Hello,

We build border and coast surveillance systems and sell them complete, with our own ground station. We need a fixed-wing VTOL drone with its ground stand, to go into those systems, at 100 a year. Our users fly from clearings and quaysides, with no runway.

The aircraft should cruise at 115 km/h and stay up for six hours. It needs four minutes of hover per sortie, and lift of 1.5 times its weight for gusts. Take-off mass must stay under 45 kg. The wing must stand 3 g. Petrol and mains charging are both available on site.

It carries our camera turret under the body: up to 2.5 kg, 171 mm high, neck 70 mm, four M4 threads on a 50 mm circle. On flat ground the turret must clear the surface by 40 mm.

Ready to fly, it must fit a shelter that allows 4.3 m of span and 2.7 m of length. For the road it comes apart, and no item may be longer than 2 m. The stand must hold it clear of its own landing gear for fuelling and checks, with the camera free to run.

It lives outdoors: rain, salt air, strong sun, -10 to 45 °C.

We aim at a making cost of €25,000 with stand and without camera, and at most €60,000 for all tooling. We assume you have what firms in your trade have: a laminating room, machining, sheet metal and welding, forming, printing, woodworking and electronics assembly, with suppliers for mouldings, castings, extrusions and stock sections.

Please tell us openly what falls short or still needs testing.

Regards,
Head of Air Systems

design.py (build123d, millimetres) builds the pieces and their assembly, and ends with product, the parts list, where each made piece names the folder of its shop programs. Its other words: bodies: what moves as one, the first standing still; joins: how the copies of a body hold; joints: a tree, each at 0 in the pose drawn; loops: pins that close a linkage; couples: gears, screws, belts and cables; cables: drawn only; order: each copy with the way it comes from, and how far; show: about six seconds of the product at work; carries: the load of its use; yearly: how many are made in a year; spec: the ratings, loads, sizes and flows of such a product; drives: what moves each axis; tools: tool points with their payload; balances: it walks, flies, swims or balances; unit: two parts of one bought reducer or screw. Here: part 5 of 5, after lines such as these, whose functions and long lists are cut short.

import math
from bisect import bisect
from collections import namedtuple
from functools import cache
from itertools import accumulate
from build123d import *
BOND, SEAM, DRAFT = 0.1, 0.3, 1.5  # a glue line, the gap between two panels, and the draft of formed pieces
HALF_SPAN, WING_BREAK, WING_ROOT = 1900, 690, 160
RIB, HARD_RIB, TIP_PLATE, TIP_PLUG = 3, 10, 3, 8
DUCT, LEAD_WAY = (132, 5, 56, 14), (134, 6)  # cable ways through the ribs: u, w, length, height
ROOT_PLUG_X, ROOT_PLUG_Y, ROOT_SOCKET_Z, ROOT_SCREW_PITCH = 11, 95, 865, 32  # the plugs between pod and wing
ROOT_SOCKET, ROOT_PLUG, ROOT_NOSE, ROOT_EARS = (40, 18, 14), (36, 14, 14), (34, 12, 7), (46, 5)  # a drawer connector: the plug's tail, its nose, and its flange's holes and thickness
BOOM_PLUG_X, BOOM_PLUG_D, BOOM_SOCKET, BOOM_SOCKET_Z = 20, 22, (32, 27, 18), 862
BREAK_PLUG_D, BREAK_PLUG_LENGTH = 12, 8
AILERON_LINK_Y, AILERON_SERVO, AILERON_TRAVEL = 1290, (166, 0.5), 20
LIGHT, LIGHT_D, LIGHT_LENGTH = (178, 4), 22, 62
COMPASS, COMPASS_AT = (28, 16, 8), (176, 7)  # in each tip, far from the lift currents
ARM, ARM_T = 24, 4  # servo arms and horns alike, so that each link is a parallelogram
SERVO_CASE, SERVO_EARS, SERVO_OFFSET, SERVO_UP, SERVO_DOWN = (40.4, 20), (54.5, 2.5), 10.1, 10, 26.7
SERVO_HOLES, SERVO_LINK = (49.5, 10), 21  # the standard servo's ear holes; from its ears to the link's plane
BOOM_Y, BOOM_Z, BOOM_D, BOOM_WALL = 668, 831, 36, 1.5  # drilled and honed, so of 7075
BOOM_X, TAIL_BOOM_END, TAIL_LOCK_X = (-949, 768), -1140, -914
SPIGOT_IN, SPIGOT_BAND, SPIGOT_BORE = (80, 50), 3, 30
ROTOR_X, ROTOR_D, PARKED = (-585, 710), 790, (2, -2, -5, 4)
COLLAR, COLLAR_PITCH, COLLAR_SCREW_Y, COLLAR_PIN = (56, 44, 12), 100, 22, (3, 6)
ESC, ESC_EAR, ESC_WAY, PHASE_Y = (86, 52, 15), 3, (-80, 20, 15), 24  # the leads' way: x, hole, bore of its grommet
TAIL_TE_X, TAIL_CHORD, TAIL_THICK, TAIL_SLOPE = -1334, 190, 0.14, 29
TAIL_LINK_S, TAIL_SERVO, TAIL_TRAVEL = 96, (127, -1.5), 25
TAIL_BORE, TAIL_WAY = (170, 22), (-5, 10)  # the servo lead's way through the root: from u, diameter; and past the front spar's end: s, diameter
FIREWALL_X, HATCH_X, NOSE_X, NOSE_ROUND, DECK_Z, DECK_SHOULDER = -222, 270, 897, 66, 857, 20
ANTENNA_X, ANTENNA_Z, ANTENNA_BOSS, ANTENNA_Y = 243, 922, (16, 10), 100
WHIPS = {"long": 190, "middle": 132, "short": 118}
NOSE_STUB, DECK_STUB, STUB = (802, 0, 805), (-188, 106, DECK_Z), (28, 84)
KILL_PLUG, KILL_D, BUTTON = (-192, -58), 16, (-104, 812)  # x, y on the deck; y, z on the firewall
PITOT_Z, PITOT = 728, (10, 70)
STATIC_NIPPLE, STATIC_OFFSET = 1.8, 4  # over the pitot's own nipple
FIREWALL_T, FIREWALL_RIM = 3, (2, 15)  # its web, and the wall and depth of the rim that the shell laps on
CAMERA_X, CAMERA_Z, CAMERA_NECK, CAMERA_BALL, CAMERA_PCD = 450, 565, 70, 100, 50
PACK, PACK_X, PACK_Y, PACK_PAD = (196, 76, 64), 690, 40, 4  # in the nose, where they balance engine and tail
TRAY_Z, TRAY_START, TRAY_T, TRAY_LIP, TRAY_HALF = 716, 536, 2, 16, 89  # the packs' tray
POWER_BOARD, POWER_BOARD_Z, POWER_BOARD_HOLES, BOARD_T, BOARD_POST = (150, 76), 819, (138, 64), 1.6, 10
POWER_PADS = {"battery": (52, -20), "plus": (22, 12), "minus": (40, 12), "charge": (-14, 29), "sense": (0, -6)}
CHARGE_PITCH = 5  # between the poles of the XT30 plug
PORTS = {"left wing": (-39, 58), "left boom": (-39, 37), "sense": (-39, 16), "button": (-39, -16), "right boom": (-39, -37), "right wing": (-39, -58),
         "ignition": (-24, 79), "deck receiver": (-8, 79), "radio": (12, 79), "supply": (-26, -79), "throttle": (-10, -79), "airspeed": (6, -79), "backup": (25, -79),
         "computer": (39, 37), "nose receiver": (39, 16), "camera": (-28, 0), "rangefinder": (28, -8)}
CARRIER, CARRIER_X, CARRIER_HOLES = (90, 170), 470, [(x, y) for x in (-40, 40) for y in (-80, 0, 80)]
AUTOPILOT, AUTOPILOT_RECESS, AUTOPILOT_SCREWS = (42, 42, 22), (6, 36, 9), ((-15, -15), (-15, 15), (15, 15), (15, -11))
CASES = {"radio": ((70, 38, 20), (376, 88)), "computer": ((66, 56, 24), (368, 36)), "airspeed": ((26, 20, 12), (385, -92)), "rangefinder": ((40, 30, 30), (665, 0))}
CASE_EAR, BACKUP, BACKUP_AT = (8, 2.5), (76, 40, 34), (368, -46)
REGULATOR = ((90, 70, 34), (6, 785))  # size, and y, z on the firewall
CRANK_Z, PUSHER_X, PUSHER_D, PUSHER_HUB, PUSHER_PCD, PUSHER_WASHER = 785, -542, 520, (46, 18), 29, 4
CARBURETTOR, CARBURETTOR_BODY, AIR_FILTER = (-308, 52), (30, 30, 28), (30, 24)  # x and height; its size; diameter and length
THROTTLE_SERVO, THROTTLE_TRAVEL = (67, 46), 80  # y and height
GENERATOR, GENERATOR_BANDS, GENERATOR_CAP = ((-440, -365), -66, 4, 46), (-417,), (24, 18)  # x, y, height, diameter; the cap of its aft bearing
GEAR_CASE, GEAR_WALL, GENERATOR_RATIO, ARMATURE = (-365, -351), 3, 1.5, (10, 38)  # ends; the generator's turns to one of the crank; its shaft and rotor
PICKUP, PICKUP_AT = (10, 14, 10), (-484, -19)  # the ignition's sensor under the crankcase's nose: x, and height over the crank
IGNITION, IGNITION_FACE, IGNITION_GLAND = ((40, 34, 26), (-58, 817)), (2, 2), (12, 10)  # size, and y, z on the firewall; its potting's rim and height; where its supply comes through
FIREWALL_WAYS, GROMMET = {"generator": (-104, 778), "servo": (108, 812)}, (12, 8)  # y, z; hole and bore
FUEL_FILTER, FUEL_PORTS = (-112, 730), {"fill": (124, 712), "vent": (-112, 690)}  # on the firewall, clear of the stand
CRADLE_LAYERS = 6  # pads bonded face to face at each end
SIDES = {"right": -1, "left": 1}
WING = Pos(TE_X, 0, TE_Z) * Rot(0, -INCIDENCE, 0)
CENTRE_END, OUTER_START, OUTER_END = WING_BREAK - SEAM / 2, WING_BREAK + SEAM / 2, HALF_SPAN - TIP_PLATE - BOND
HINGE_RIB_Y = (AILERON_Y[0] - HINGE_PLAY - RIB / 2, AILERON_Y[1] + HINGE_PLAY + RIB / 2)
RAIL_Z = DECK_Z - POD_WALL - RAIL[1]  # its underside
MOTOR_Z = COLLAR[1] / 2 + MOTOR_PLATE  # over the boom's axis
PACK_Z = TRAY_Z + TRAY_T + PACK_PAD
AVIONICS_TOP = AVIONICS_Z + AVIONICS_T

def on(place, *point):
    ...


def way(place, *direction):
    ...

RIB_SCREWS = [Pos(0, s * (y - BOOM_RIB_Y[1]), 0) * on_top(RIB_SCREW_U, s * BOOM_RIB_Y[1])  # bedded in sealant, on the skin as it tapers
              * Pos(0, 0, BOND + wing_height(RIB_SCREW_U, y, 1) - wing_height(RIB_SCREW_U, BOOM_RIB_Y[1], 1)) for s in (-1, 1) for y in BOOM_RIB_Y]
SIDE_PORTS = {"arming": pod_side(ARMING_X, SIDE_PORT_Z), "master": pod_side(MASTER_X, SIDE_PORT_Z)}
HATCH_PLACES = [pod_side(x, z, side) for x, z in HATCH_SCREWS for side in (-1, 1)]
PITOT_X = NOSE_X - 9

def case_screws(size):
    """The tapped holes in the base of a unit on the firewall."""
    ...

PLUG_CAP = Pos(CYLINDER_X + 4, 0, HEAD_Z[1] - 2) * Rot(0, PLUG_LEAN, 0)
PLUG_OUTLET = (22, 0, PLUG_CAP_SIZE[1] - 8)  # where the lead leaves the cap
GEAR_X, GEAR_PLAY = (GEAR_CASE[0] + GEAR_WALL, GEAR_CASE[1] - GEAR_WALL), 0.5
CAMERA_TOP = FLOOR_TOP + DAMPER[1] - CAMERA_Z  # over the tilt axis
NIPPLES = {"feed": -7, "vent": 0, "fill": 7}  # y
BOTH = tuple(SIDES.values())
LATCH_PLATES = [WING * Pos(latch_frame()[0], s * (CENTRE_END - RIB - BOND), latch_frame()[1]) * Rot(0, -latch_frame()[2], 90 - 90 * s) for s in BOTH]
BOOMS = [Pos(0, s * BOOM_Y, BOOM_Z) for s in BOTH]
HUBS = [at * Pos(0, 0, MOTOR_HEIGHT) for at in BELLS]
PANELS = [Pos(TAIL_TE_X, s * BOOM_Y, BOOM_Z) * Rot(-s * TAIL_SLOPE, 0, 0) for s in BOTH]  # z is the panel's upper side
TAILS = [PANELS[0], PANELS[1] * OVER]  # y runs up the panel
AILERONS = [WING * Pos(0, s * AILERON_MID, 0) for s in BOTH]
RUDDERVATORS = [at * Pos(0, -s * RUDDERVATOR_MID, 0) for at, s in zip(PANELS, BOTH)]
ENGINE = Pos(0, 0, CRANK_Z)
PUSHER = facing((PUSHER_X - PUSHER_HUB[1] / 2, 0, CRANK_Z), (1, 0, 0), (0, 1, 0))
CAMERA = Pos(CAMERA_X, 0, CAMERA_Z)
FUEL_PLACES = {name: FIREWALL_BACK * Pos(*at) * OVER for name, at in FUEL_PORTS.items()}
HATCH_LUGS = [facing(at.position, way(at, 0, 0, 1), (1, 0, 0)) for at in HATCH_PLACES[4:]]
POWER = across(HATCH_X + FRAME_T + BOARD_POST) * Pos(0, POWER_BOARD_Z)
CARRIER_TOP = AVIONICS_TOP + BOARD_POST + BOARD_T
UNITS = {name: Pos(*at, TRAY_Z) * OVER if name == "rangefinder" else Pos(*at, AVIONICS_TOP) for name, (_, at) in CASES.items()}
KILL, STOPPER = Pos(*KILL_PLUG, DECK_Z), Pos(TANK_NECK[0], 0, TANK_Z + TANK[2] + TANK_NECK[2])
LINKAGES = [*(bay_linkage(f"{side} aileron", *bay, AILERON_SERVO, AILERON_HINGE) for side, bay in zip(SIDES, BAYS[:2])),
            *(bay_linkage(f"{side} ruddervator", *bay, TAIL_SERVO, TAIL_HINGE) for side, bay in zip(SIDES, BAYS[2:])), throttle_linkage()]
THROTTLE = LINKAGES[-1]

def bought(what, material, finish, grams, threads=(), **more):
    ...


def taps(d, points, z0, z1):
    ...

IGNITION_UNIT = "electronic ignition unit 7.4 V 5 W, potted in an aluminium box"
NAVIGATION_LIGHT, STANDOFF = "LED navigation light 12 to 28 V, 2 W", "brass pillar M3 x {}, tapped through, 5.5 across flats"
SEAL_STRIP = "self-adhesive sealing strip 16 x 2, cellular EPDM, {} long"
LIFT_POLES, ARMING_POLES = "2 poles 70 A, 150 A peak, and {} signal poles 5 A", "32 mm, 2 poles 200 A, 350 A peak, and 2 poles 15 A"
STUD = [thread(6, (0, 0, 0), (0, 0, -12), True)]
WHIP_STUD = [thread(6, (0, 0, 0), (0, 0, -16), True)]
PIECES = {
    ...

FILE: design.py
    "Lift battery": bought("lithium polymer battery 7S 25.9 V 12 Ah 25C, with protection, fuse and thermistor", "lithium polymer", "#23262b plastic", 2000),
    "Backup battery": bought("lithium polymer battery 4S 14.8 V 2.2 Ah, with protection and thermistor", "lithium polymer", "#23262b plastic", 210),
    "Autopilot": bought("autopilot module 5 V 3 W, three inertial units, barometer and CAN", "aluminium", "#d9731a paint", 40, taps(3, AUTOPILOT_SCREWS, 0, 7)),
    "Compass": bought("CAN compass module 12 to 28 V, 0.2 W", "ABS", "black plastic", 5),
    "Radio": bought("data and video radio 12 to 28 V, 12 W", "aluminium", "black paint", 90),
    "Video computer": bought("video computer 12 to 28 V, 15 W", "aluminium", "black paint", 130),
    "Airspeed sensor": bought("differential airspeed sensor with two barbs, 5 V 0.1 W", "ABS", "black plastic", 12),
    "Rangefinder": bought("laser rangefinder 5 V 1 W", "ABS", "black plastic", 40),
    "Regulator": bought("starter-generator controller 500 W, two-way on the lift bus at 58 V 5 A, output 24 V 8 A, fused", "aluminium", "black paint", 290, taps(4, case_screws(REGULATOR[0]), 0, 8)),
    "Ignition unit": bought(IGNITION_UNIT, "aluminium", "aluminium", 100, taps(4, case_screws(IGNITION[0]), 0, 8)),
    "Ignition potting": bought(IGNITION_UNIT, "bakelite", "black plastic", 10),
    "Motor button": bought("sealed push button 12 mm, latching, 2 poles, 30 V 2 A", "PA6", "#c0281e plastic", 7),
    "Kill socket": bought("sealed panel socket 16 mm, 2 poles, 5 A", "PA6", "black plastic", 6),
    "Kill plug": bought("loop plug 16 mm, 2 poles, 5 A", "PA6", "#e3c21c plastic", 7),
    "Master socket": bought("sealed panel socket 16 mm, 2 poles, 15 A", "PA6", "black plastic", 7),
    "Master plug": bought("loop plug 16 mm, 2 poles, 15 A", "PA6", "black plastic", 8),
    "Arming socket": bought(f"anti-spark panel socket {ARMING_POLES}", "PA6-GF30", "black plastic", 42),
    "Arming plug": bought(f"anti-spark locking loop plug {ARMING_POLES}", "PA6-GF30", "#c0281e plastic", 38),
    "Root socket": bought("drawer connector socket 40 x 18, keyed, " + LIFT_POLES.format(12), "PA6-GF30", "black plastic", 22),
    "Root plug": bought("drawer connector panel plug 36 x 14, keyed, " + LIFT_POLES.format(12), "PA6-GF30", "black plastic", 32,
                        taps(3, [(s * ROOT_EARS[0] / 2, 0) for s in BOTH], RAIL_Z - ROOT_SOCKET_Z, RAIL_Z - ROOT_SOCKET_Z + ROOT_EARS[1])),
    "Boom socket": bought("keyed socket, " + LIFT_POLES.format(6), "PA6-GF30", "black plastic", 26),
    "Boom plug": bought("keyed plug, " + LIFT_POLES.format(6), "PA6-GF30", "black plastic", 28),
    **{f"{joint} {half}": bought(f"keyed blind-mate {half} 12 mm, 6 poles 5 A", "PA6", "black plastic", 2) for joint in ("Wing", "Tail") for half in ("socket", "plug")},
    "Light base": bought(NAVIGATION_LIGHT, "ABS", "black plastic", 9),
    "Green lens": bought(NAVIGATION_LIGHT, "PC", "#1f9d55 plastic", 12),
    "Red lens": bought(NAVIGATION_LIGHT, "PC", "#c0281e plastic", 12),
    **{f"{name.capitalize()} whip": bought(f"whip antenna {high} mm, stud M6", "ABS", "black plastic", round(high / 7), WHIP_STUD) for name, high in WHIPS.items()},
    "Stub antenna": bought("helical satellite antenna with receiver, 5 V 0.5 W, stud M6", "ABS", "black plastic", 32, STUD),
    "Pitot tube": bought("pitot-static tube 10 x 96", "aluminium", "aluminium", 9),
    "Tank stopper": bought("tank stopper 24, with three tubes, clunk and vent valve", "rubber NBR", "black rubber", 22),
    "Fill port": bought("fuel filler fitting 10 mm, self-sealing, barb for hose of 3 bore", "aluminium", "aluminium", 5),
    "Vent port": bought("open tank vent fitting 10 mm, barb for hose of 3 bore", "aluminium", "aluminium", 4),
    "Grommet": bought("cable grommet, bore 8, for a hole of 12 in a panel of 3", "rubber NBR", "black rubber", 1),
    "Boom grommet": bought("cable grommet, bore 15, for a hole of 20 in a wall of 1.5", "rubber EPDM", "black rubber", 1.2),
    "Lead sleeve": bought("cable sleeve 6.8 x 4.4, 27 long", "silicone", "black rubber", 0.7),
    "Antenna grommet": bought("sealing grommet, bore 27, for a hole of 34 in a wall of 1.2", "rubber EPDM", "black rubber", 2.5),
    "Rim seal": bought(SEAL_STRIP.format(1400), "rubber EPDM", "black rubber", 18),
    "Arch seal": bought(SEAL_STRIP.format(570), "rubber EPDM", "black rubber", 7),
    "Breather patch": bought("self-adhesive breather membrane 18", "fabric", "#b9bdc1 fabric", 0.1),
    "Fuel filter": bought("bulkhead fuel filter 16 mm, for hose of 3 bore", "aluminium", "aluminium", 16),
}


def n(name, *numbers):
    """The names of these copies of a piece."""
    return [f"{name}-{k}" for k in numbers or (1,)]


def lot(name, count, k=0):
    """The names in lot k of a piece's copies, count to a lot."""
    return n(name, *range(k * count + 1, (k + 1) * count + 1))


def joined(how, these, those):
    return [[a, b, how] for a in these for b in those]


def paired(how, these, those):
    return [[a, b, how] for a, b in zip(these, those)]


def xyz(vector):
    return [round(v, 4) for v in vector]


def put(copies, direction=None, travel=0):
    return {"put": copies, **({"from": xyz(direction), "travel": travel} if direction else {})}


def group(name, steps, direction=None, travel=0):
    """Built aside, then put in."""
    return [{"group": name, "steps": steps}, put([f"@{name}"], direction, travel)]


def each(copies, places, travel):
    """Each copy comes down its own place's z."""
    return [put([copy], way(at, 0, 0, 1), travel) for copy, at in zip(copies, places)]


UP, DOWN, FORE, AFT, LEFT, RIGHT = (Vector(v) for v in ((0, 0, 1), (0, 0, -1), (1, 0, 0), (-1, 0, 0), (0, 1, 0), (0, -1, 0)))
WING_UP, WING_FORE = way(WING, 0, 0, 1), way(WING, 1, 0, 0)
OUTWARD, HANDS = (RIGHT, LEFT), ("Right", "Left")
STATION_NAMES = ("rear right", "front right", "rear left", "front left")
ROTORS = ("Clockwise rotor-1", "Anticlockwise rotor-1", "Anticlockwise rotor-2", "Clockwise rotor-2")
FRAMES = ("Mirrored servo frame-1", "Servo frame-1", "Tail servo frame-1", "Mirrored tail servo frame-1")
COVERS = ("Mirrored servo cover-1", "Servo cover-1", "Servo cover-2", "Mirrored servo cover-2")
SURFACES = [*n("Aileron", 1, 2), *n("Ruddervator", 1, 2), "Throttle lever-1"]
HORNS = [*n("Aileron horn", 1, 2), *n("Tail horn", 1, 2)]
PUSHROD_COPIES = [*n("Aileron rod", 1, 2), *n("Ruddervator rod", 1, 2), "Throttle rod-1"]
OUTER_RIBS, CENTRE_BAYS, OUTER_BAYS = ("Root rib", "Inner hinge rib", "Middle hinge rib", "Outer hinge rib"), ("shoulder", "centre"), ("root", "inner", "outer")
ENGINE_PARTS = ["Engine-1", "Crankshaft-1", "Starter-generator-1", "Generator cap-1", "Generator rotor-1", "Crank pickup-1", "Silencer-1", "Air filter-1", "Plug cap-1", "Throttle lever-1"]
CAMERA_HEAD = ["Camera ball-1", "Daylight window-1", "Infrared window-1"]


def control_insides(k):
    """The ribs and the cores of a control surface."""
    name = SURFACES[k].split("-")[0]
    return lot(f"{name} rib", 4, k % 2), lot(f"{name} core", 2, k % 2)


def stand_steps():
    steps = [put(n("Stand end")), put(n("Stand right side"), FORE, 20), put(n("Stand left side"), FORE, 20),
             put(lot("Stand socket", 2), LEFT, 100), put(lot("Stand socket", 2, 1), RIGHT, 100), put(n("Stand end", 2), FORE, 20),
             *(put(n("Cradle pad", k, k + CRADLE_LAYERS), UP, 250) for k in range(1, CRADLE_LAYERS + 1))]
    base = [put(lot("Stand crossbar", 2)), *(put(n("Stand runner", k + 1), OUTWARD[k], 30) for k in range(2)), put(lot("Foot plug", 4), DOWN, 30),
            put(lot("Foot", 4), DOWN, 30), put(lot("Stand leg", 4), UP, 30)]
    steps += group("stand base", base, DOWN, 280)
    return steps + [{"put": lot("Stand pin", 2, k), "path": [[0, -100 * s, 0], [0, 0, 200]]} for k, s in enumerate(BOTH)]


def link_steps(k):
    """The link is screwed together aside, and bolted to both arms."""
    link = LINKAGES[k]
    along = (link.pivot - link.hinge).normalized()
    ends = [put(copies, along * s, 15) for e, s in ((2 * k + 1, 1), (2 * k + 2, -1)) for copies in ([f"Jam nut-{e}"], [f"Rod end-{e}", f"Rod end ball-{e}"])]
    steps = group(f"{link.name} link", [put([PUSHROD_COPIES[k]]), *ends], link.arm, 40) + [put(n("Arm screw", k + 1), link.shaft, 12)]
    if link is THROTTLE:
        return steps + [put(n("Arm screw", 6), -link.shaft, 12)]
    return steps + [put(n("Horn screw", k + 1), link.shaft, 18), put(n("Horn nut", k + 1), -link.shaft, 8)]


def surface_steps(k):
    """Cores and ribs go into the skin from both ends, and the horn is bonded under it."""
    ribs, cores = control_insides(k)
    along = way((AILERONS + RUDDERVATORS)[k], 0, 1, 0)
    insides = [put([copy], along * s, 470) for e, s in enumerate(BOTH) for copy in (ribs[2 * e], cores[e], ribs[2 * e + 1])]
    return [put([SURFACES[k]]), *insides, put([HORNS[k]], LINKAGES[k].arm, 20)]


def servo_steps(k):
    below = LINKAGES[k].arm
    servo = [put([COVERS[k]]), put([f"Servo-{k + 1}", f"Servo arm-{k + 1}"], -below, 40), put(lot("Servo screw", 4, k), LINKAGES[k].shaft, 12)]
    return [*group(f"servo {k + 1}", servo, below, 30), put(lot("Cover screw", 4, k), below, 10), *link_steps(k)]


def mounts(name, direction):
    return [put([*lot(f"{name} end", 2, k), f"{name} rubber-{k + 1}"], direction, 30) for k in range(4)]


def pod_steps():
    bows = [[put([bow]), *each(lot("Hatch insert", 2, k), HATCH_PLACES[2 * k:], 10), put(lot("Tray insert", 2, k), UP, 10)] for k, bow in enumerate(("Middle bow-1", "Nose bow-1"))]
    main_frame = [put(n("Main frame")), put(lot("Board post", 4), FORE, 15), put(lot("Frame screw", 4), AFT, 12), put(n("Power board"), FORE, 15), put(lot("Board screw", 4), FORE, 10),
                  put(lot("Hatch lug", 2), FORE, 20), *each(lot("Hatch insert", 2, 2), HATCH_LUGS, 10)]
    chassis = [put(n("Floor")), put(lot("Longeron", 2), UP, 20), put(n("Rear frame"), AFT, 140), *group("main frame", main_frame, FORE, 280), *group("middle bow", bows[0], FORE, 30),
               *(put(n("Seam strip", k + 1), OUTWARD[k], 10) for k in range(2)),
               *mounts("Damper", UP), put(lot("Damper nut", 4), DOWN, 12), put(lot("Avionics post", 4), UP, 30), put(lot("Avionics screw", 4), DOWN, 12),
               put(lot("Tank pad", 2), UP, 20), put(n("Tank"), UP, 260), {"put": lot("Tank strap", 2), "in_place": "threaded"}, put(n("Tank stopper"), UP, 20)]
    firewall = [put(n("Firewall")), put(["Ignition unit-1", "Ignition potting-1"], AFT, 20), put(lot("Firewall screw", 4, 1), FORE, 15), put(n("Regulator"), FORE, 20), put(lot("Firewall screw", 4), AFT, 15),
                *mounts("Isolator", AFT), put(lot("Isolator washer", 4), FORE, 20), put(lot("Isolator nut", 4), FORE, 20),
                put(["Motor button-1", "Fuel filter-1", "Vent port-1", "Fill port-1", *lot("Grommet", 2)], AFT, 30)]
    tray = [put(n("Battery tray")), put(n("Rangefinder"), DOWN, 20), put(n("Unit screw", 7, 8), UP, 12), put(n("Unit nut", 7, 8), DOWN, 45), put(lot("Battery pad", 2), UP, 20),
            put(n("Stop pad"), AFT, 20)]
    nose = [*bows[1], put(n("Stub antenna"), UP, 15), put(n("Antenna nut"), DOWN, 10), *group("battery tray", tray, AFT, 60), put(n("Tray screw", 3, 4), UP, 12)]
    carrier = [put(n("Carrier board")), put(n("Autopilot"), UP, 15), put(lot("Autopilot screw", 4), DOWN, 10)]
    avionics = [put(n("Avionics tray")), put(n("Board post", *range(5, 11)), UP, 15), put(n("Board screw", *range(11, 17)), DOWN, 10),
                *group("carrier", carrier, UP, 15), put(n("Board screw", *range(5, 11)), UP, 10),
                put(["Radio-1", "Video computer-1", "Airspeed sensor-1", "Backup pad-1"], UP, 40), put(n("Backup battery"), UP, 40), put(lot("Unit screw", 6), UP, 40),
                put(lot("Unit nut", 6), DOWN, 10), {"put": n("Backup strap"), "in_place": "threaded"}]
    deck = [put(n("Deck")), put(n("Deck doubler"), DOWN, 120), put(["Stub antenna-2", "Kill socket-1"], UP, 20), put(n("Antenna nut", 2), DOWN, 15)]
    engine = [put(ENGINE_PARTS), put(lot("Engine spacer", 4), FORE, 100),
              *group("engine plate", [put(n("Engine plate")), put(["Servo-5", "Servo arm-5"], AFT, 30), put(lot("Throttle servo screw", 4), AFT, 10)], FORE, 30),
              put(lot("Engine bolt", 4), FORE, 105), *link_steps(4)]
    rails = []
    for k in range(2):
        plug = [put(n("Root bracket", k + 1)), put(n("Root plug", k + 1), UP, 20), put(lot("Root plug screw", 2, k), DOWN, 12)]
        rail = [put(n("Wing rail", k + 1)), *group(f"root plug {k + 1}", plug, DOWN, 40), put(lot("Root bracket screw", 2, k), DOWN, 15)]
        rails += [{"group": f"rail {k + 1}", "steps": rail}, {"put": [f"@rail {k + 1}"], "path": [[-10, 0, 0], [0, 0, 80]]}]
    return [put(n("Hull")), put(n("Pitot block"), UP, 60), *group("chassis", chassis, UP, 200), *group("nose", nose, UP, 230), put(lot("Tray screw", 2), UP, 12),
            *each(["Arming socket-1", "Master socket-1"], SIDE_PORTS.values(), 30), put(n("Pitot tube"), FORE, 40),
            *rails, *group("firewall", firewall, AFT, 60), put(lot("Longeron screw", 4), AFT, 15), {"put": n("Rim seal"), "in_place": "threaded"}, put(n("Arch seal"), UP, 170),
            put(n("Camera plate"), UP, 250), put(lot("Damper nut", 4, 1), UP, 12), put(["Camera base-1", "Camera yoke-1", *CAMERA_HEAD], DOWN, 60), put(lot("Camera screw", 4), UP, 12),
            *group("avionics", avionics, UP, 260), put(lot("Avionics screw", 4, 1), UP, 12),
            {"put": lot("Lift battery", 2), "path": [[-45, 0, 0], [0, 0, 200]]}, {"put": lot("Battery strap", 2), "in_place": "threaded"}, *group("deck", deck, UP, 130),
            put(lot("Isolator spacer", 4), AFT, 20), *group("engine", engine, AFT, 40), put(lot("Isolator nut", 4, 1), AFT, 12)]

def centre_wing_steps():
    """Each rib slides up to the core inboard of it."""
    frame = [put(n("Centre spar")), put(n("Middle core"), WING_UP, 50)]
    for k, out in enumerate(OUTWARD):
        c = k + 1
        mount = [put(n("Boom rib", 2 * k + 1)), put([*lot("Nut bar", 2, k), f"Latch block-{c}"], out, 30), put(n("Boom rib", 2 * k + 2), out, 20), put(n("Boom socket", c), DOWN, 30),
                 put(n("Lead sleeve", c), out, 35)]
        frame += [*group(f"pod rib {c}", [put(n("Pod rib", c)), put(n("Root holder", c), -out, 45), put(n("Root socket", c), DOWN, 20)], out, 620), *(put(n(f"{HANDS[k]} {bay} core"), WING_UP, 50) for bay in CENTRE_BAYS),
                  *group(f"boom mount {c}", mount, out, 50), put(n("End rib", c), out, 20), put(n("Wing socket", c), out, 20)]
    whips = [put(n("Antenna fairing")), put([f"{name.capitalize()} whip-1" for name in WHIPS], UP, 20), put(n("Antenna nut", 3, 4, 5), DOWN, 10)]
    return [*group("centre frame", [*frame, put(n("Centre rear spar"), LEFT, 1400)]), put(n("Centre lower skin"), -WING_UP, 50), put(n("Centre upper skin"), WING_UP, 50),
            *each(lot("Rib screw", 4), [WING * at for at in RIB_SCREWS], 10), put(n("Breather patch"), WING_UP, 10), *group("antennas", whips, FORE, 130)]


def outer_wing_steps(k):
    out, c = OUTWARD[k], k + 1
    bays = [step for bay, rib in zip(OUTER_BAYS, OUTER_RIBS[1:]) for step in (put(n(f"{HANDS[k]} {bay} core"), WING_UP, 50), put(n(rib, c), out, 950))]
    return [put(n("Outer spar", c)), put(n("Joiner", c), -out, 230), put(n("Root rib", c), -out, 270), put([f"Latch pin-{c}", f"Wing plug-{c}"], -out, 30), put(n("Latch nut", c), out, 12),
            *bays, put(n("Outer rear spar", c), -out, 1150), put(n("Incidence pin", c), -out, 30),
            put([f"Inner cove web-{c}", f"Outer cove web-{c}"], -WING_FORE, 30), put([FRAMES[k]], -WING_UP, 30), put(n("Compass", c), out, 20),
            put(n(f"{HANDS[k]} lower skin"), -WING_UP, 50), put(n(f"{HANDS[k]} upper skin"), WING_UP, 50),
            *group(f"aileron {c}", surface_steps(k), -WING_FORE, 90), put(n("Aileron wire", c), out, 1020),
            put(n(f"{HANDS[k]} tip"), out, 15), put([f"Light base-{c}", ("Green lens-1", "Red lens-1")[k]], out, 12), *servo_steps(k)]


def station_steps(k):
    c, kind = k + 1, ("Rear", "Front")[k % 2]
    motor = [put(n("Motor plate", c)), put([f"Motor base-{c}", f"Motor stator-{c}", *lot("Motor bearing", 2, k), f"Motor bell-{c}"], UP, 20), put(lot("Motor screw", 4, k), DOWN, 12)]
    return [*group(f"motor {c}", motor, UP, 30), put(lot("Motor plate screw", 4, k), UP, 45), put(n("Speed controller", c), DOWN, 20), put(lot("Controller screw", 4, k), DOWN, 25),
            put(lot("Fairing post", 2, 2 * k), RIGHT, 10), put(lot("Fairing post", 2, 2 * k + 1), LEFT, 10),
            put(n(f"{kind} fairing right", k // 2 + 1), RIGHT, 60), put(n(f"{kind} fairing left", k // 2 + 1), LEFT, 60),
            put(lot("Fairing washer", 2, 2 * k), RIGHT, 10), put(lot("Fairing washer", 2, 2 * k + 1), LEFT, 10),
            put(lot("Fairing screw", 2, 2 * k), RIGHT, 30), put(lot("Fairing screw", 2, 2 * k + 1), LEFT, 30)]


def boom_steps(k):
    c = k + 1
    steps = [put(n("Boom", c)), *group(f"pylon {c}", [put(n(f"{HANDS[k]} pylon")), put(lot("Boom yoke", 2, k), UP, 60)], FORE, 950), put(lot("Boom sleeve", 2, k), DOWN, 50),
             put(n("Collar", 4 * k + 2), AFT, 430), put(n("Collar", 4 * k + 1), AFT, 330), put(n("Collar", 4 * k + 3), FORE, 130), put(n("Collar", 4 * k + 4), FORE, 30),
             put(lot("Collar pin", 4, k), UP, 10), put(lot("Boom grommet", 2, k), DOWN, 15), put(n("Boom plug", c), UP, 60),
             *group(f"tail socket {c}", [put(n("Boom bush", c)), put(n("Tail socket", c), AFT, 12)], AFT, 100)]
    for leg in (2 * k + 1, 2 * k + 2):
        steps += group(f"leg {leg}", [put(n("Leg keel", leg)), put(n("Leg right", leg), RIGHT, 30), put(n("Leg left", leg), LEFT, 30)], DOWN, 45)
    return steps + station_steps(2 * k) + station_steps(2 * k + 1)


def tail_steps():
    steps = [put(lot("Apex joiner", 2))]
    for k, at in enumerate(TAILS):
        c, down, above = k + 1, way(at, 0, -1, 0), way(PANELS[k], 0, 0, 1)
        panel = [put(n(f"{HANDS[k]} tail core")), put(lot("Tail spar", 2, k), -above, 30), put([FRAMES[k + 2]], -above, 30), put(n("Tail cove web", c), AFT, 20),
                 put(n(f"{HANDS[k]} tail skin"), -above, 30), put(n("Tail upper skin", c), above, 30), put(n("Tail hinge", c), AFT, 30)]
        steps += [*group(f"tail panel {c}", panel, down, 60), put(n("Tail root", c), down, 60)]
    steps += [put(n("Apex cap"), UP, 80), *each(lot("Apex screw", 4), [PANELS[0]] * 2 + [PANELS[1]] * 2, 18)]
    for k, at in enumerate(TAILS):
        c = k + 1
        steps += [*group(f"ruddervator {c}", surface_steps(k + 2), AFT, 80), put(n("Tail wire", c), way(at, 0, -1, 0), 730),
                  *servo_steps(k + 2), put(n("Tail boom", c), FORE, 45), put(n("Tail spigot", c), FORE, 60), put(n("Spigot bush", c), FORE, 20), put(n("Tail plug", c), FORE, 20)]
    return steps


ORDER = [*stand_steps(), *group("pod", pod_steps(), UP, 300), *group("centre wing", centre_wing_steps(), UP, 100), put([*lot("Rear wing bolt", 2), *lot("Front wing bolt", 2)], UP, 80),
         *(step for k in range(2) for step in group(f"boom {k + 1}", boom_steps(k), DOWN, 80)), put(lot("Boom washer", 4), DOWN, 10), *({"put": lot("Boom bolt", 2, k), "path": [[0, 0, -80], [0, 300 * s, 0]]} for k, s in enumerate(BOTH)),
         {"put": lot("Boom strap", 2), "in_place": "threaded"},
         *group("tail", tail_steps(), AFT, 100), put(lot("Tail bolt", 2), UP, 50), put(lot("Tail nut", 2), DOWN, 12),
         *(step for k in range(2) for step in group(f"outer wing {k + 1}", outer_wing_steps(k), OUTWARD[k], 270)),
         *each(lot("Latch plate", 2), LATCH_PLATES, 25), *each(lot("Latch screw", 2), LATCH_PLATES, 15),
         put(list(ROTORS), UP, 20), put(lot("Rotor cap", 4), UP, 10), put(lot("Rotor screw", 16), UP, 25),
         put(n("Pusher"), AFT, 25), put(n("Pusher washer"), AFT, 10), put(lot("Pusher screw", 4), AFT, 35),
         *group("hatch", [put(n("Hatch")), put(n("Antenna grommet"), UP, 20)], UP, 200), *each(lot("Hatch screw", 6), HATCH_PLACES, 12),
         *each(["Kill plug-1", "Arming plug-1", "Master plug-1"], [KILL, *SIDE_PORTS.values()], 15)]


MOVING = {**{f"{name} rotor": [f"Motor bell-{k + 1}", ROTORS[k], f"Rotor cap-{k + 1}", *lot("Rotor screw", 4, k)] for k, name in enumerate(STATION_NAMES)},
          "pusher": ["Crankshaft-1", "Pusher-1", "Pusher washer-1", *lot("Pusher screw", 4)], "generator": n("Generator rotor"), "camera yoke": n("Camera yoke"), "camera head": CAMERA_HEAD}
for k, link in enumerate(LINKAGES):
    MOVING[f"{link.name} arm"] = [f"Servo arm-{k + 1}", f"Arm screw-{k + 1}", f"Rod end ball-{2 * k + 1}"]
    MOVING[f"{link.name} link"] = [PUSHROD_COPIES[k], *lot("Rod end", 2, k), *lot("Jam nut", 2, k)]
    MOVING[link.name] = [SURFACES[k], f"Rod end ball-{2 * k + 2}", *(n("Arm screw", 6) if link is THROTTLE else [HORNS[k], f"Horn screw-{k + 1}", f"Horn nut-{k + 1}", *sum(control_insides(k), [])])]

# Motor, rotor, pusher, engine and link screws that have no lock nut go in with thread-locker
PADS = [lot("Cradle pad", CRADLE_LAYERS, k) for k in range(2)]
CENTRE_SKINS = ["Centre upper skin-1", "Centre lower skin-1"]
JOINS = [*joined("weld", lot("Stand end", 2), ["Stand right side-1", "Stand left side-1"]), *joined("weld", n("Stand right side"), lot("Stand socket", 2)),
         *joined("weld", n("Stand left side"), lot("Stand socket", 2, 1)), *joined("weld", lot("Stand runner", 2), lot("Stand crossbar", 2)),
         *paired("weld", lot("Stand leg", 4), 2 * lot("Stand crossbar", 2)), *(join for k in range(2) for join in joined("weld", n("Stand runner", k + 1), lot("Foot plug", 2, k))),
         *paired("tie", lot("Boom strap", 2), lot("Boom", 2)), *paired("tie", lot("Boom strap", 2), lot("Stand runner", 2)),
         *(join for end, pads in zip(lot("Stand end", 2), PADS) for join in paired("glue", [end, *pads], pads)),
         *paired("press", lot("Stand socket", 4), lot("Stand pin", 4)), *joined("rests", n("Hull"), sum(PADS, [])),
         *joined("glue", n("Hull"), ["Firewall-1", "Rear frame-1", "Main frame-1", "Middle bow-1", "Nose bow-1", "Deck-1", "Arming socket-1", "Master socket-1", "Rim seal-1"]),
         *joined("glue", lot("Seam strip", 2), ["Hull-1", "Deck-1", "Rear frame-1"]), *joined("glue", n("Pitot block"), ["Hull-1", "Pitot tube-1"]),
         *joined("glue", n("Deck"), ["Firewall-1", "Rear frame-1", "Kill socket-1", "Deck doubler-1", *lot("Wing rail", 2)]), *joined("glue", lot("Wing rail", 2), ["Rear frame-1", "Main frame-1"]),
         *joined("glue", lot("Longeron", 2), ["Floor-1", "Rear frame-1", "Main frame-1"]),
         *joined("glue", n("Floor"), ["Firewall-1", "Rear frame-1", "Main frame-1", "Middle bow-1", *lot("Tank pad", 2)]),
         *joined("glue", n("Firewall"), ["Motor button-1", "Fuel filter-1", "Fill port-1", "Vent port-1"]), *joined("glue", n("Main frame"), ["Arch seal-1", *lot("Hatch lug", 2)]),
         *(join for k, bow in enumerate(("Middle bow-1", "Nose bow-1")) for join in joined("press", [bow], lot("Hatch insert", 2, k) + lot("Tray insert", 2, k))),
         *paired("press", lot("Hatch lug", 2), lot("Hatch insert", 2, 2)), *paired("press", lot("Collar", 8), lot("Collar pin", 8)),
         *paired("press", ["Kill plug-1", "Arming plug-1", "Master plug-1", "Tank stopper-1"], ["Kill socket-1", "Arming socket-1", "Master socket-1", "Tank-1"]),
         *joined("tie", lot("Tank strap", 2), ["Tank-1", "Floor-1"]), *joined("tie", lot("Battery strap", 2), [*lot("Lift battery", 2), "Battery tray-1"]),
         *joined("tie", n("Backup strap"), ["Backup battery-1", "Avionics tray-1"]), *joined("glue", n("Battery tray"), [*lot("Battery pad", 2), "Stop pad-1"]), ["Backup pad-1", "Avionics tray-1", "glue"],
         *joined("glue", [*lot("Pod rib", 2), *lot("Boom rib", 4), *lot("End rib", 2)], ["Centre spar-1", "Centre rear spar-1", *CENTRE_SKINS]),
         *joined("glue", ["Middle core-1", *(f"{hand} {bay} core-1" for hand in HANDS for bay in CENTRE_BAYS)], ["Centre spar-1", *CENTRE_SKINS]), *joined("glue", n("Middle core"), lot("Pod rib", 2)),
         *joined("glue", n("Centre upper skin"), ["Centre lower skin-1", "Antenna fairing-1", "Breather patch-1"]), *paired("glue", SURFACES, HORNS),
         *(join for k in range(4) for join in joined("glue", [SURFACES[k]], sum(control_insides(k), []))),
         *paired("glue", lot("Light base", 2), ["Green lens-1", "Red lens-1"]), *paired("glue", lot("Leg right", 4), lot("Leg left", 4)),
         *(join for half in ("Leg right", "Leg left") for join in paired("glue", lot(half, 4), lot("Leg keel", 4)))]
for k, hand in enumerate(HANDS):
    c = k + 1
    skins, ribs, cores = [f"{hand} upper skin-1", f"{hand} lower skin-1"], [f"{rib}-{c}" for rib in OUTER_RIBS], [f"{hand} {bay} core-1" for bay in OUTER_BAYS]
    coves, boom_ribs = [f"Inner cove web-{c}", f"Outer cove web-{c}"], lot("Boom rib", 2, k)
    tail_skins, tail_core, spars = [f"Tail upper skin-{c}", f"{hand} tail skin-1"], n(f"{hand} tail core"), lot("Tail spar", 2, k)
    JOINS += [*joined("glue", n(f"{hand} shoulder core"), [f"Pod rib-{c}", f"{hand} centre core-1"]), [f"{hand} centre core-1", boom_ribs[0], "glue"],
              *joined("glue", boom_ribs, [*lot("Nut bar", 2, k), f"Latch block-{c}", f"Boom socket-{c}", f"Lead sleeve-{c}"]),
              *joined("glue", ribs, [*skins, f"Outer rear spar-{c}"]), *joined("glue", n("Joiner", c), [*ribs[:2], cores[0], f"Outer spar-{c}"]), *joined("glue", n("Outer spar", c), ribs[2:] + cores[1:]),
              *joined("glue", cores + coves, skins), *paired("glue", cores, ribs), *paired("glue", cores, ribs[1:]), *paired("glue", coves, cores[1:]),
              *joined("glue", [FRAMES[k]], [skins[1], cores[1], f"Outer spar-{c}"]),
              [*skins, "glue"], *joined("glue", n(f"{hand} tip"), [*skins, f"Light base-{c}"]), *joined("glue", n("Aileron wire", c), ribs[1::2]),
              *joined("glue", n("Boom", c), [f"{hand} pylon-1", f"Boom bush-{c}", *lot("Boom yoke", 2, k), *lot("Leg right", 2, k), *lot("Leg left", 2, k), *lot("Leg keel", 2, k), *lot("Collar", 4, k)]),
              *paired("glue", lot("Boom yoke", 2, k), lot("Boom sleeve", 2, k)),
              *joined("glue", spars, [f"Tail root-{c}", *tail_core, FRAMES[k + 2]]), *paired("glue", spars, lot("Apex joiner", 2)), [*tail_skins, "glue"],
              *joined("glue", tail_skins, [*tail_core, FRAMES[k + 2], f"Tail cove web-{c}"]), *joined("glue", n("Tail cove web", c), [spars[0], f"Tail hinge-{c}"]),
              *joined("glue", n("Tail boom", c), [f"Tail root-{c}", f"Tail spigot-{c}"]), [f"{hand} pylon-1", f"Boom plug-{c}", "glue"],
              *([f"{a}-{c}", f"{b}-{c}", "glue"] for a, b in (("Pod rib", "Root holder"), ("Root holder", "Root socket"), ("End rib", "Wing socket"), ("Root rib", "Wing plug"), ("Outer rear spar", "Incidence pin"),
                                                             ("Outer hinge rib", "Compass"), ("Tail root", "Tail wire"),
                                                             ("Boom bush", "Tail socket"), ("Tail spigot", "Spigot bush"), ("Spigot bush", "Tail plug")))]


def hinge(name, parent, moves, at, axis, limits=None):
    return {"name": name, "type": "hinge", "on": parent, "moves": moves, "at": xyz(at), "axis": xyz(axis), **({"range": list(limits)} if limits else {})}


def drive(joint, fixed, moving, rated, peak, speed):
    return {"joint": joint, "by": [fixed, moving], "rated": rated, "peak": peak, "speed": speed}


TRAVELS = [(-AILERON_TRAVEL, AILERON_TRAVEL)] * 2 + [(-TAIL_TRAVEL, TAIL_TRAVEL)] * 2 + [(0, THROTTLE_TRAVEL)]
HINGE_MOMENTS = [530] * 2 + [350] * 2 + [500]  # N mm at full travel and 115 km/h; the throttle's against its spring
SERVO_TORQUE = (0.7, 2)  # N m, lasting and stalled
JOINTS = [*(hinge(f"{name} rotor", "airframe", f"{name} rotor", at.position, DOWN if rotor.startswith("Clock") else UP) for name, at, rotor in zip(STATION_NAMES, HUBS, ROTORS)),
          hinge("pusher", "airframe", "pusher", PUSHER.position, FORE), hinge("generator", "airframe", "generator", on(ENGINE, GEAR_X[1], *GENERATOR[1:3]), FORE),
          hinge("camera pan", "airframe", "camera yoke", CAMERA.position, UP), hinge("camera tilt", "camera yoke", "camera head", CAMERA.position, LEFT, (-20, 90))]
for link, travel in zip(LINKAGES, TRAVELS):
    JOINTS += [hinge(f"{link.name} servo", "airframe", f"{link.name} arm", link.pivot, link.shaft, travel),
               hinge(f"{link.name} link", f"{link.name} arm", f"{link.name} link", link.pivot + link.arm * ARM, link.shaft),
               hinge(link.name, "airframe", link.name, link.hinge, link.shaft)]
LOOPS = [{"between": [f"{link.name} link", link.name], "at": xyz(link.hinge + link.arm * ARM), "axis": xyz(link.shaft)} for link in LINKAGES]
DRIVES = [*(drive(f"{name} rotor", f"Motor stator-{k + 1}", f"Motor bell-{k + 1}", 3.8, 6.7, 6 * 4100) for k, name in enumerate(STATION_NAMES)),
          drive("pusher", "Engine-1", "Crankshaft-1", 4, 5, 6 * 7500), drive("camera pan", "Camera base-1", "Camera yoke-1", 0.3, 0.6, 100),
          drive("camera tilt", "Camera yoke-1", "Camera ball-1", 0.2, 0.4, 100),
          *(drive(f"{link.name} servo", f"Servo-{k + 1}", f"Servo arm-{k + 1}", *SERVO_TORQUE, 375) for k, link in enumerate(LINKAGES))]


# ---------------------------------------------------------------- cables and hoses, but for those on the engine

RED, BLACK, BLUE, HOSE = "red rubber", "black rubber", "#2f62a8 rubber", "#d8c04a rubber"
WIRE = {6: 8, 8: 6.5, 10: 4.6, 12: 3.5}  # outer diameter by AWG


def cable(d, finish, *corners):
    """Straight runs, with the widest bend up to six diameters that each corner has room for."""
    points = [Vector(p) for p in corners]
    runs = [b - a for a, b in zip(points, points[1:])]
    halves = [0, *(math.tan(math.radians(a.get_angle(b)) / 2) for a, b in zip(runs, runs[1:])), 0]
    room = [0.995 * run.length / max(a + b, 0.01) for run, a, b in zip(runs, halves, halves[1:])]
    through = [(points[0], runs[0])]
    for k, corner in enumerate(points[1:-1]):
        reach = min(room[k], room[k + 1], 6 * d) * halves[k + 1]
        through += [(corner - runs[k].normalized() * reach, runs[k]), (corner + runs[k + 1].normalized() * reach, runs[k + 1])]
    through.append((points[-1], runs[-1]))
    kept = [a for a, b in zip(through, through[1:]) if (a[0] - b[0]).length > 0.5] + through[-1:]
    return {"d": d, "finish": finish, "through": [["airframe", xyz(p), xyz(run.normalized())] for p, run in kept]}


def port(name, z):
    """From a plug on the carrier board, up or down to height z."""
    x, y = PORTS[name]
    return (CARRIER_X + x, y, CARRIER_TOP if z > CARRIER_TOP else CARRIER_TOP - BOARD_T), (CARRIER_X + x, y, z)


def pad(name, side=1, front=False):
    return on(POWER, side * POWER_PADS[name][0], POWER_PADS[name][1], BOARD_T * front)


def onto(x, y, z, top):
    """Down from height z to a terminal at height top."""
    return (x, y, z), (x, y, top)


def case_top(name):
    return AVIONICS_TOP + CASES[name][0][2]


def side_run(name, y, z, x):
    """From the carrier board out to the pod's side, and aft to x."""
    return *port(name, z), (CARRIER_X + PORTS[name][0], y, z), (x, y, z)


def root_cables(s, side):
    """In the pod, to one root plug: the power board's two pigtails, and the trunks for boom and outer wing."""
    inboard, front, level = s * (ROOT_PLUG_Y - ROOT_PLUG[1] / 2), ROOT_PLUG_X + ROOT_PLUG[0] / 2, RAIL_Z - ROOT_PLUG[2] + 5
    tails = [cable(WIRE[8], colour, pad(pole, s), (ROOT_PLUG_X + dx, pad(pole, s).Y, level), (ROOT_PLUG_X + dx, inboard, level)) for pole, colour, dx in (("plus", RED, -8), ("minus", BLACK, 8))]
    return tails + [cable(d, BLACK, *port(f"{side} {name}", 826), (x, s * y, 826), (200, s * y, 826), (120, s * y, level), (front, s * y, level)) for name, d, x, y in (("boom", 5, 345, 91), ("wing", 4, 370, 98))]


def wing_cables(s):
    """In the cores' flutes: from the root socket to the boom's socket and the outer wing's, and on to servo, compass and light."""
    root, socket, plug = ROOT_PLUG_Y + ROOT_SOCKET[1] / 2, BOOM_Y - BOOM_SOCKET[1] / 2, OUTER_START + BREAK_PLUG_LENGTH
    (u, w), (lead_u, lead_w), (compass_u, compass_w), tip = AILERON_SERVO, LEAD_WAY, COMPASS_AT, HINGE_RIB_Y[1] + RIB / 2 + COMPASS[2] / 2
    low = lead_w - 3
    runs = [(d, colour, [(u, root, 3), (u, socket, 3)]) for d, colour, u in ((WIRE[8], RED, 159), (WIRE[8], BLACK, 166), (5, BLACK, 146))]
    runs += [(4, BLACK, [(lead_u, root, lead_w), (lead_u, CENTRE_END - BREAK_PLUG_LENGTH, lead_w)]),
             (3, BLACK, [(lead_u + 2, plug, lead_w), (lead_u + 2, 1196, lead_w), (u, 1212, w), (u, AILERON_LINK_Y - SERVO_LINK - SERVO_DOWN, w)]),
             (3, BLACK, [(lead_u - 2, plug, lead_w), (lead_u - 2, 1196, lead_w), (114, 1216, lead_w), (114, tip + 8, lead_w), (140, tip + 8, compass_w), (150, tip, compass_w), (compass_u - COMPASS[0] / 2, tip, compass_w)]),
             (2.5, BLACK, [(lead_u, plug, low), (lead_u, 1196, low), (118, 1216, low), (118, tip + 20, low), (LIGHT[0], tip + 20, LIGHT[1]), (LIGHT[0], HALF_SPAN - 6, LIGHT[1])])]
    return [cable(d, colour, *(on(WING, u, s * y, w) for u, y, w in points)) for d, colour, points in runs]


def boom_cables(boom, panel, s):
    wide, close, level = 7.2, 4, -33  # past the sleeves, through the grommet, and into the controller
    leads = [(3, BLACK, [(BOOM_PLUG_X - 8.3, -wide, 5.5), (-800, -wide, 5.5), (-835, 0, 0), (BOOM_X[0] + SPIGOT_IN[0] + SEAM + BREAK_PLUG_LENGTH, 0, 0)])]
    for x in ROTOR_X:
        start, hole, end = BOOM_PLUG_X + math.copysign(8.3, x), x + ESC_WAY[0], x - ESC[0] / 2
        leads += [(WIRE[10], colour, [(start, y * wide, -1.5), (x / 3, y * wide, -1.5), (x / 2, y * close, -1.5), (hole, y * close, -1.5), (hole, y * close, level), (end, y * close, level)])
                  for y, colour in ((1, RED), (-1, BLACK))]
        leads += [(2.5, BLACK, [(start, wide, 5.5), (x / 2, wide, 5.5), (hole, 0, 3), (hole, 0, level), (end, 0, level)])]
        leads += [(d, BLACK, [(x + dx, PHASE_Y - 1, -COLLAR[1] / 2), (x + dx, PHASE_Y - 1, MOTOR_Z)]) for d, dx in ((WIRE[12], -5.6), (WIRE[12], -1.8), (WIRE[12], 2), (2, 5.6))]
    u, w = TAIL_SERVO
    tail = [(BOOM_X[0] + SPIGOT_IN[0] - BREAK_PLUG_LENGTH - TAIL_TE_X, 0, 0), (449, 0, 0), (432, 6, 0), (400, 6, 0), (260, TAIL_WAY[0], w), (u, TAIL_WAY[0], w),
            (u, TAIL_LINK_S - SERVO_LINK - SERVO_DOWN, w)]
    return [*(cable(d, colour, *(on(boom, *p) for p in points)) for d, colour, points in leads), cable(3, BLACK, *(on(panel, u, -s * y, w) for u, y, w in tail))]


def pole(name, x, z=0, out=0):
    """On the back of a socket in the pod's flank, or so much inboard of it."""
    return on(SIDE_PORTS[name], 0, 0, -22 if name == "arming" else -16) + (x, -out, z)


def battery_cables():
    """Plus and minus lie side by side, so that their fields cancel."""
    top, rear, cables = PACK_Z + PACK[2], PACK_X - PACK[0] / 2, []
    for s, colour in zip(BOTH, (BLACK, RED)):
        end, close = pad("battery", s, True), s * (WIRE[6] + 0.5) / 2
        cables += [cable(WIRE[6], colour, end, (end.X + 20, end.Y, end.Z), (end.X + 65, close, end.Z), (rear - 90, close, end.Z), (rear - 25, s * 16, top - 14), (rear, s * 16, top - 14)),
                   cable(WIRE[6], RED if s < 0 else BLACK, pole("arming", 6 * s, -3), pole("arming", 6 * s, -3, 30), pole("arming", 6 * s, 105, 30), *onto(rear + 8, s * 34, 820, top))]
    backup = AVIONICS_TOP + PACK_PAD + BACKUP[2]
    return cables + [cable(4, RED, *onto(394, -32, 778, backup)[::-1], (500, 66, 778), (pole("master", -3).X, 104, 778), pole("master", -3, 0, 20), pole("master", -3)),
                     cable(4, RED, *port("backup", 786), (530, 60, 786), (pole("master", 3).X, 102, 786), pole("master", 3, 0, 20), pole("master", 3)),
                     cable(4, BLACK, *onto(394, -58, 778, backup)[::-1], (CARRIER_X + PORTS["backup"][0] - 5, PORTS["backup"][1], 778), (CARRIER_X + PORTS["backup"][0] - 5, PORTS["backup"][1], CARRIER_TOP))]


def engine_cables():
    front, ((_, generator_x), generator_y, generator_z, generator_d), (y, z) = FIREWALL_X + FIREWALL_T, GENERATOR, IGNITION[1]
    regulator, potting, gland = front + REGULATOR[0][2], FIREWALL_X - IGNITION[0][2] - IGNITION_FACE[1], FIREWALL_X + IGNITION_GLAND[1]
    (phases, servo), sensor, cap = FIREWALL_WAYS.values(), on(ENGINE, PICKUP_AT[0], 0, PICKUP_AT[1] - PICKUP[2] / 2), ENGINE * PLUG_CAP * Pos(PLUG_OUTLET)
    outlet, servo_end = (generator_x - 20, generator_y - generator_d / 2, CRANK_Z + generator_z), (-234, THROTTLE_SERVO[0] + SERVO_OFFSET, CRANK_Z + THROTTLE_SERVO[1])
    minus, plus = (pad("charge", front=True) + (0, s * CHARGE_PITCH / 2, 0) for s in BOTH)
    return [cable(7, BLUE, outlet, (outlet[0], -116, outlet[2]), (-335, -116, outlet[2]), (-280, *phases), (front + 2, *phases), (-193, *phases), (-193, REGULATOR[1][0] - REGULATOR[0][0] / 2, phases[1])),
            cable(5, RED, (regulator, 31, 805), (-150, 31, 805), (-112, 118, 800), (500, 118, 800), pole("arming", -3, 80, 16), pole("arming", -3, 10, 16), pole("arming", -3, 10)),
            cable(5, RED, pole("arming", 3, 10), pole("arming", 3, 10, 16), pole("arming", 3, 125, 16), (400, 30, plus.Z), (350, plus.Y, plus.Z), plus),
            cable(5, BLACK, (regulator, 31, 799), (-150, 31, 799), (-112, 118, 794), (365, 118, 794), (365, 50, 806), (365, minus.Y - 4, 838), (315, minus.Y, minus.Z), minus),
            cable(3, "yellow rubber", sensor, (sensor.X, 0, 746), (-430, -30, 744), (-345, -42, 738), (-285, y - 12, 770), (-275, y - 12, z - 9), (potting, y - 12, z - 9)),
            cable(5, BLACK, *port("supply", 762), (412, -124, 732), (0, -124, 732), (-72, -124, 722), (-72, -24, 722), (-140, -24, 765), (regulator, -24, 765)),
            cable(4, BLACK, *side_run("ignition", 116, 746, -104), (-166, 60, 770), (-172, y, z - 20), (-190, y, z - 2), (gland, y, z - 2)),
            cable(5, BLACK, cap.position, on(cap, 44, 0, 4), (-296, -14, 874), (-280, y + 10, z + 9), (potting, y + 10, z + 9)),
            cable(3, BLACK, on(KILL, 0, 0, -16), (*KILL_PLUG, z + 2.5), (-202, y, z + 2.5), (gland, y, z + 2.5)),
            cable(3, BLACK, *port("button", 772), (396, -118, 772), (330, -118, 754), (-110, -118, 754), (-160, *BUTTON), (FIREWALL_X + 22, *BUTTON)),
            cable(3, BLACK, *side_run("throttle", -118, 746, -106), (-128, -90, 832), (-128, 90, 832), (-180, *servo), (servo_end[0], *servo), (servo_end[0], 92, servo_end[2]), servo_end)]


def avionics_cables():
    stud = ANTENNA_Z - 16
    coax = [cable(2.5, BLACK, (ANTENNA_X, y, stud), (ANTENNA_X, y, 897), (262, 0.92 * y, 890), (300, 0.85 * y, 888), (340, 72 + y / 10, 852), *onto(390 - y / 10, 102, 852, case_top("radio")))
            for y in (ANTENNA_Y, 0, -ANTENNA_Y)]
    return [*coax, cable(3, BLACK, pad("sense", front=True), *port("sense", pad("sense").Z)[::-1]),
            cable(3, BLACK, *port("radio", 762), *onto(404, 92, 762, case_top("radio"))), cable(4, BLACK, *port("computer", 770), *onto(385, 28, 770, case_top("computer"))),
            cable(3, BLACK, *port("airspeed", 767), *onto(390, -92, 767, case_top("airspeed"))),
            cable(3, BLACK, *port("nose receiver", 756), (580, 84, 756), (796, 84, 756), (*NOSE_STUB[:2], 756), (*NOSE_STUB[:2], NOSE_STUB[2] - 12)),
            cable(3, BLACK, *side_run("deck receiver", 124, 754, DECK_STUB[0]), (*DECK_STUB[:2], 810), (*DECK_STUB[:2], DECK_Z - 12)),
            cable(3, BLACK, *port("camera", CAMERA_Z + CAMERA_TOP)),
            cable(3, BLACK, *port("rangefinder", 698), on(UNITS["rangefinder"], -CASES["rangefinder"][0][0] / 2, 8, TRAY_Z - 698))]


def hoses():
    feed, vent, fill = (on(STOPPER, -20, y, 5) for y in NIPPLES.values())
    x, z = CARBURETTOR
    ports = [cable(5, HOSE, start, start + (-75, 0, 0), (-118, s * 6, 730), (-160, *FUEL_PORTS[name]), on(FUEL_PLACES[name], 0, 0, -18)) for start, name, s in ((vent, "vent", -1), (fill, "fill", 1))]
    return [*ports, cable(5, HOSE, feed, feed + (-36, 0, 0), (-90, -60, 750), (-150, *FUEL_FILTER), (FIREWALL_X + 26, *FUEL_FILTER)),
            cable(5, HOSE, (FIREWALL_X - 28, *FUEL_FILTER), (x, *FUEL_FILTER), (x, 0, FUEL_FILTER[1]), (x, 0, CRANK_Z + z - CARBURETTOR_BODY[2] / 2 - 9)),
            *(cable(4, "clear", (PITOT_X - 26, 0, PITOT_Z + up), (846, 0, PITOT_Z + up), (800, -86, 745 + up), (570, -86, 745 + up), (515, out - 92, 745 + up), (450, out - 92, AVIONICS_TOP + 8),
                    on(UNITS["airspeed"], CASES["airspeed"][0][0] / 2, out, 8)) for up, out in ((0, 0), (STATIC_OFFSET, -5)))]  # total and static pressure


CABLES = [*battery_cables(), *engine_cables(), *avionics_cables(), *hoses(), *(c for side, s in SIDES.items() for c in root_cables(s, side) + wing_cables(s)),
          *(c for boom, panel, s in zip(BOOMS, PANELS, BOTH) for c in boom_cables(boom, panel, s))]


def flight(seconds, rotors, pusher, roll=0, pitch=0, throttle=0, pan=0, tilt=0):
    servos = zip(LINKAGES, (roll, roll, pitch, -pitch, throttle))
    return {"move": {**{f"{name} rotor": 360 * rotors for name in STATION_NAMES}, "pusher": 360 * pusher,
                     **{f"{link.name} servo": angle for link, angle in servos}, "camera pan": pan, "camera tilt": tilt}, "seconds": seconds, "steady": True}


product = {
    "name": "Hybrid VTOL observation drone on its ground stand",
    "yearly": 100,
    "pieces": PIECES,
    "bodies": {"airframe": n("Hull"), **MOVING},
    "joins": JOINS,
    "joints": JOINTS,
    "loops": LOOPS,
    "couples": [{"follows": "generator", "drive": "pusher", "ratio": -GENERATOR_RATIO, "between": ["Generator rotor-1", "Crankshaft-1"], "unit": True}],
    # At 41 kg, with a full tank, each rotor hovers with 101 N at 3040 rpm and 3.9 N m; at its peak it gives 1.65 times that thrust.
    # The centre of gravity lies at x 47 with the tank empty and 56 full: by the rotors' centre at 62.5, and ahead of the neutral point at 11.
    "drives": DRIVES,
    "tools": [{"on": "Camera plate-1", "at": xyz(CAMERA.position), "payload_kg": 2.5}],
    "carries": [{"on": ["Tank-1"], "newtons": 65}],  # 9 litres of petrol
    # 52 V lift bus: two fused 7S packs in series through the arming plug, 6 AWG to the power board; 114 A in hover, 280 A for seconds.
    #   Each boom: 8 AWG by the root plug to its socket, 10 AWG to each 80 A controller, three 12 AWG phases and a parking sensor lead to each 70 A motor.
    # 58 V 5 A charge: starter-generator, three phases to the regulator, on by the arming plug's small poles to the power board's 10 A ceramic fuse;
    #   its minus lead runs from the regulator to the same plug on that board. The starter draws 8 A back the same way.
    # 24 V 8 A avionics rail: regulator to the carrier board. The 4S backup battery, by the master plug and diodes, stands in only when that fails.
    #   On it, by a fuse each: radio, video computer, the camera with its own drivers and encoders, and the light and compass in both wing tips.
    # 7.4 V 3 A, six times, carrier board: one converter for each of the five servos, and one for the ignition unit with its crank pickup.
    # 5 V 2 A, twice, carrier board: autopilot; both satellite receivers, airspeed sensor, rangefinder, and the power board's sensors.
    # The red button cuts the four controllers' signals, the starter and the ignition's supply, which the autopilot can also cut on a radio command.
    # Pulling the yellow plug cuts the ignition; the arming plug, packs and generator from the lift bus; the master plug, the backup battery.
    # Leads end at their terminals: their plugs, lugs, sleeving and ties, and the hoses' clamps, are left out
    "cables": CABLES,
    "order": ORDER,
    "balances": True,
    "show": [flight(0.6, 0, 1, AILERON_TRAVEL, TAIL_TRAVEL), flight(0.8, 0, 2, -AILERON_TRAVEL, -TAIL_TRAVEL), flight(1.4, 4, 4, throttle=20),
             flight(1.1, 6, 8, 12, 12, THROTTLE_TRAVEL, 90, 60), flight(1.2, 6, 12, -12, -12, THROTTLE_TRAVEL, -90, 90), flight(1.3, 9, 14)],
    "spec": {"grams": 35500, "volts": 52, "hot": {"Silencer-1": 350, "Engine-1": 180, "Starter-generator-1": 90},
             "work": [{"drive": f"{link.name} servo", "by": "motor", "out": link.name, "travel": high - low, "newtons": moment, "rated": 1000 * SERVO_TORQUE[0]}
                      for link, (low, high), moment in zip(LINKAGES, TRAVELS, HINGE_MOMENTS)]},
}
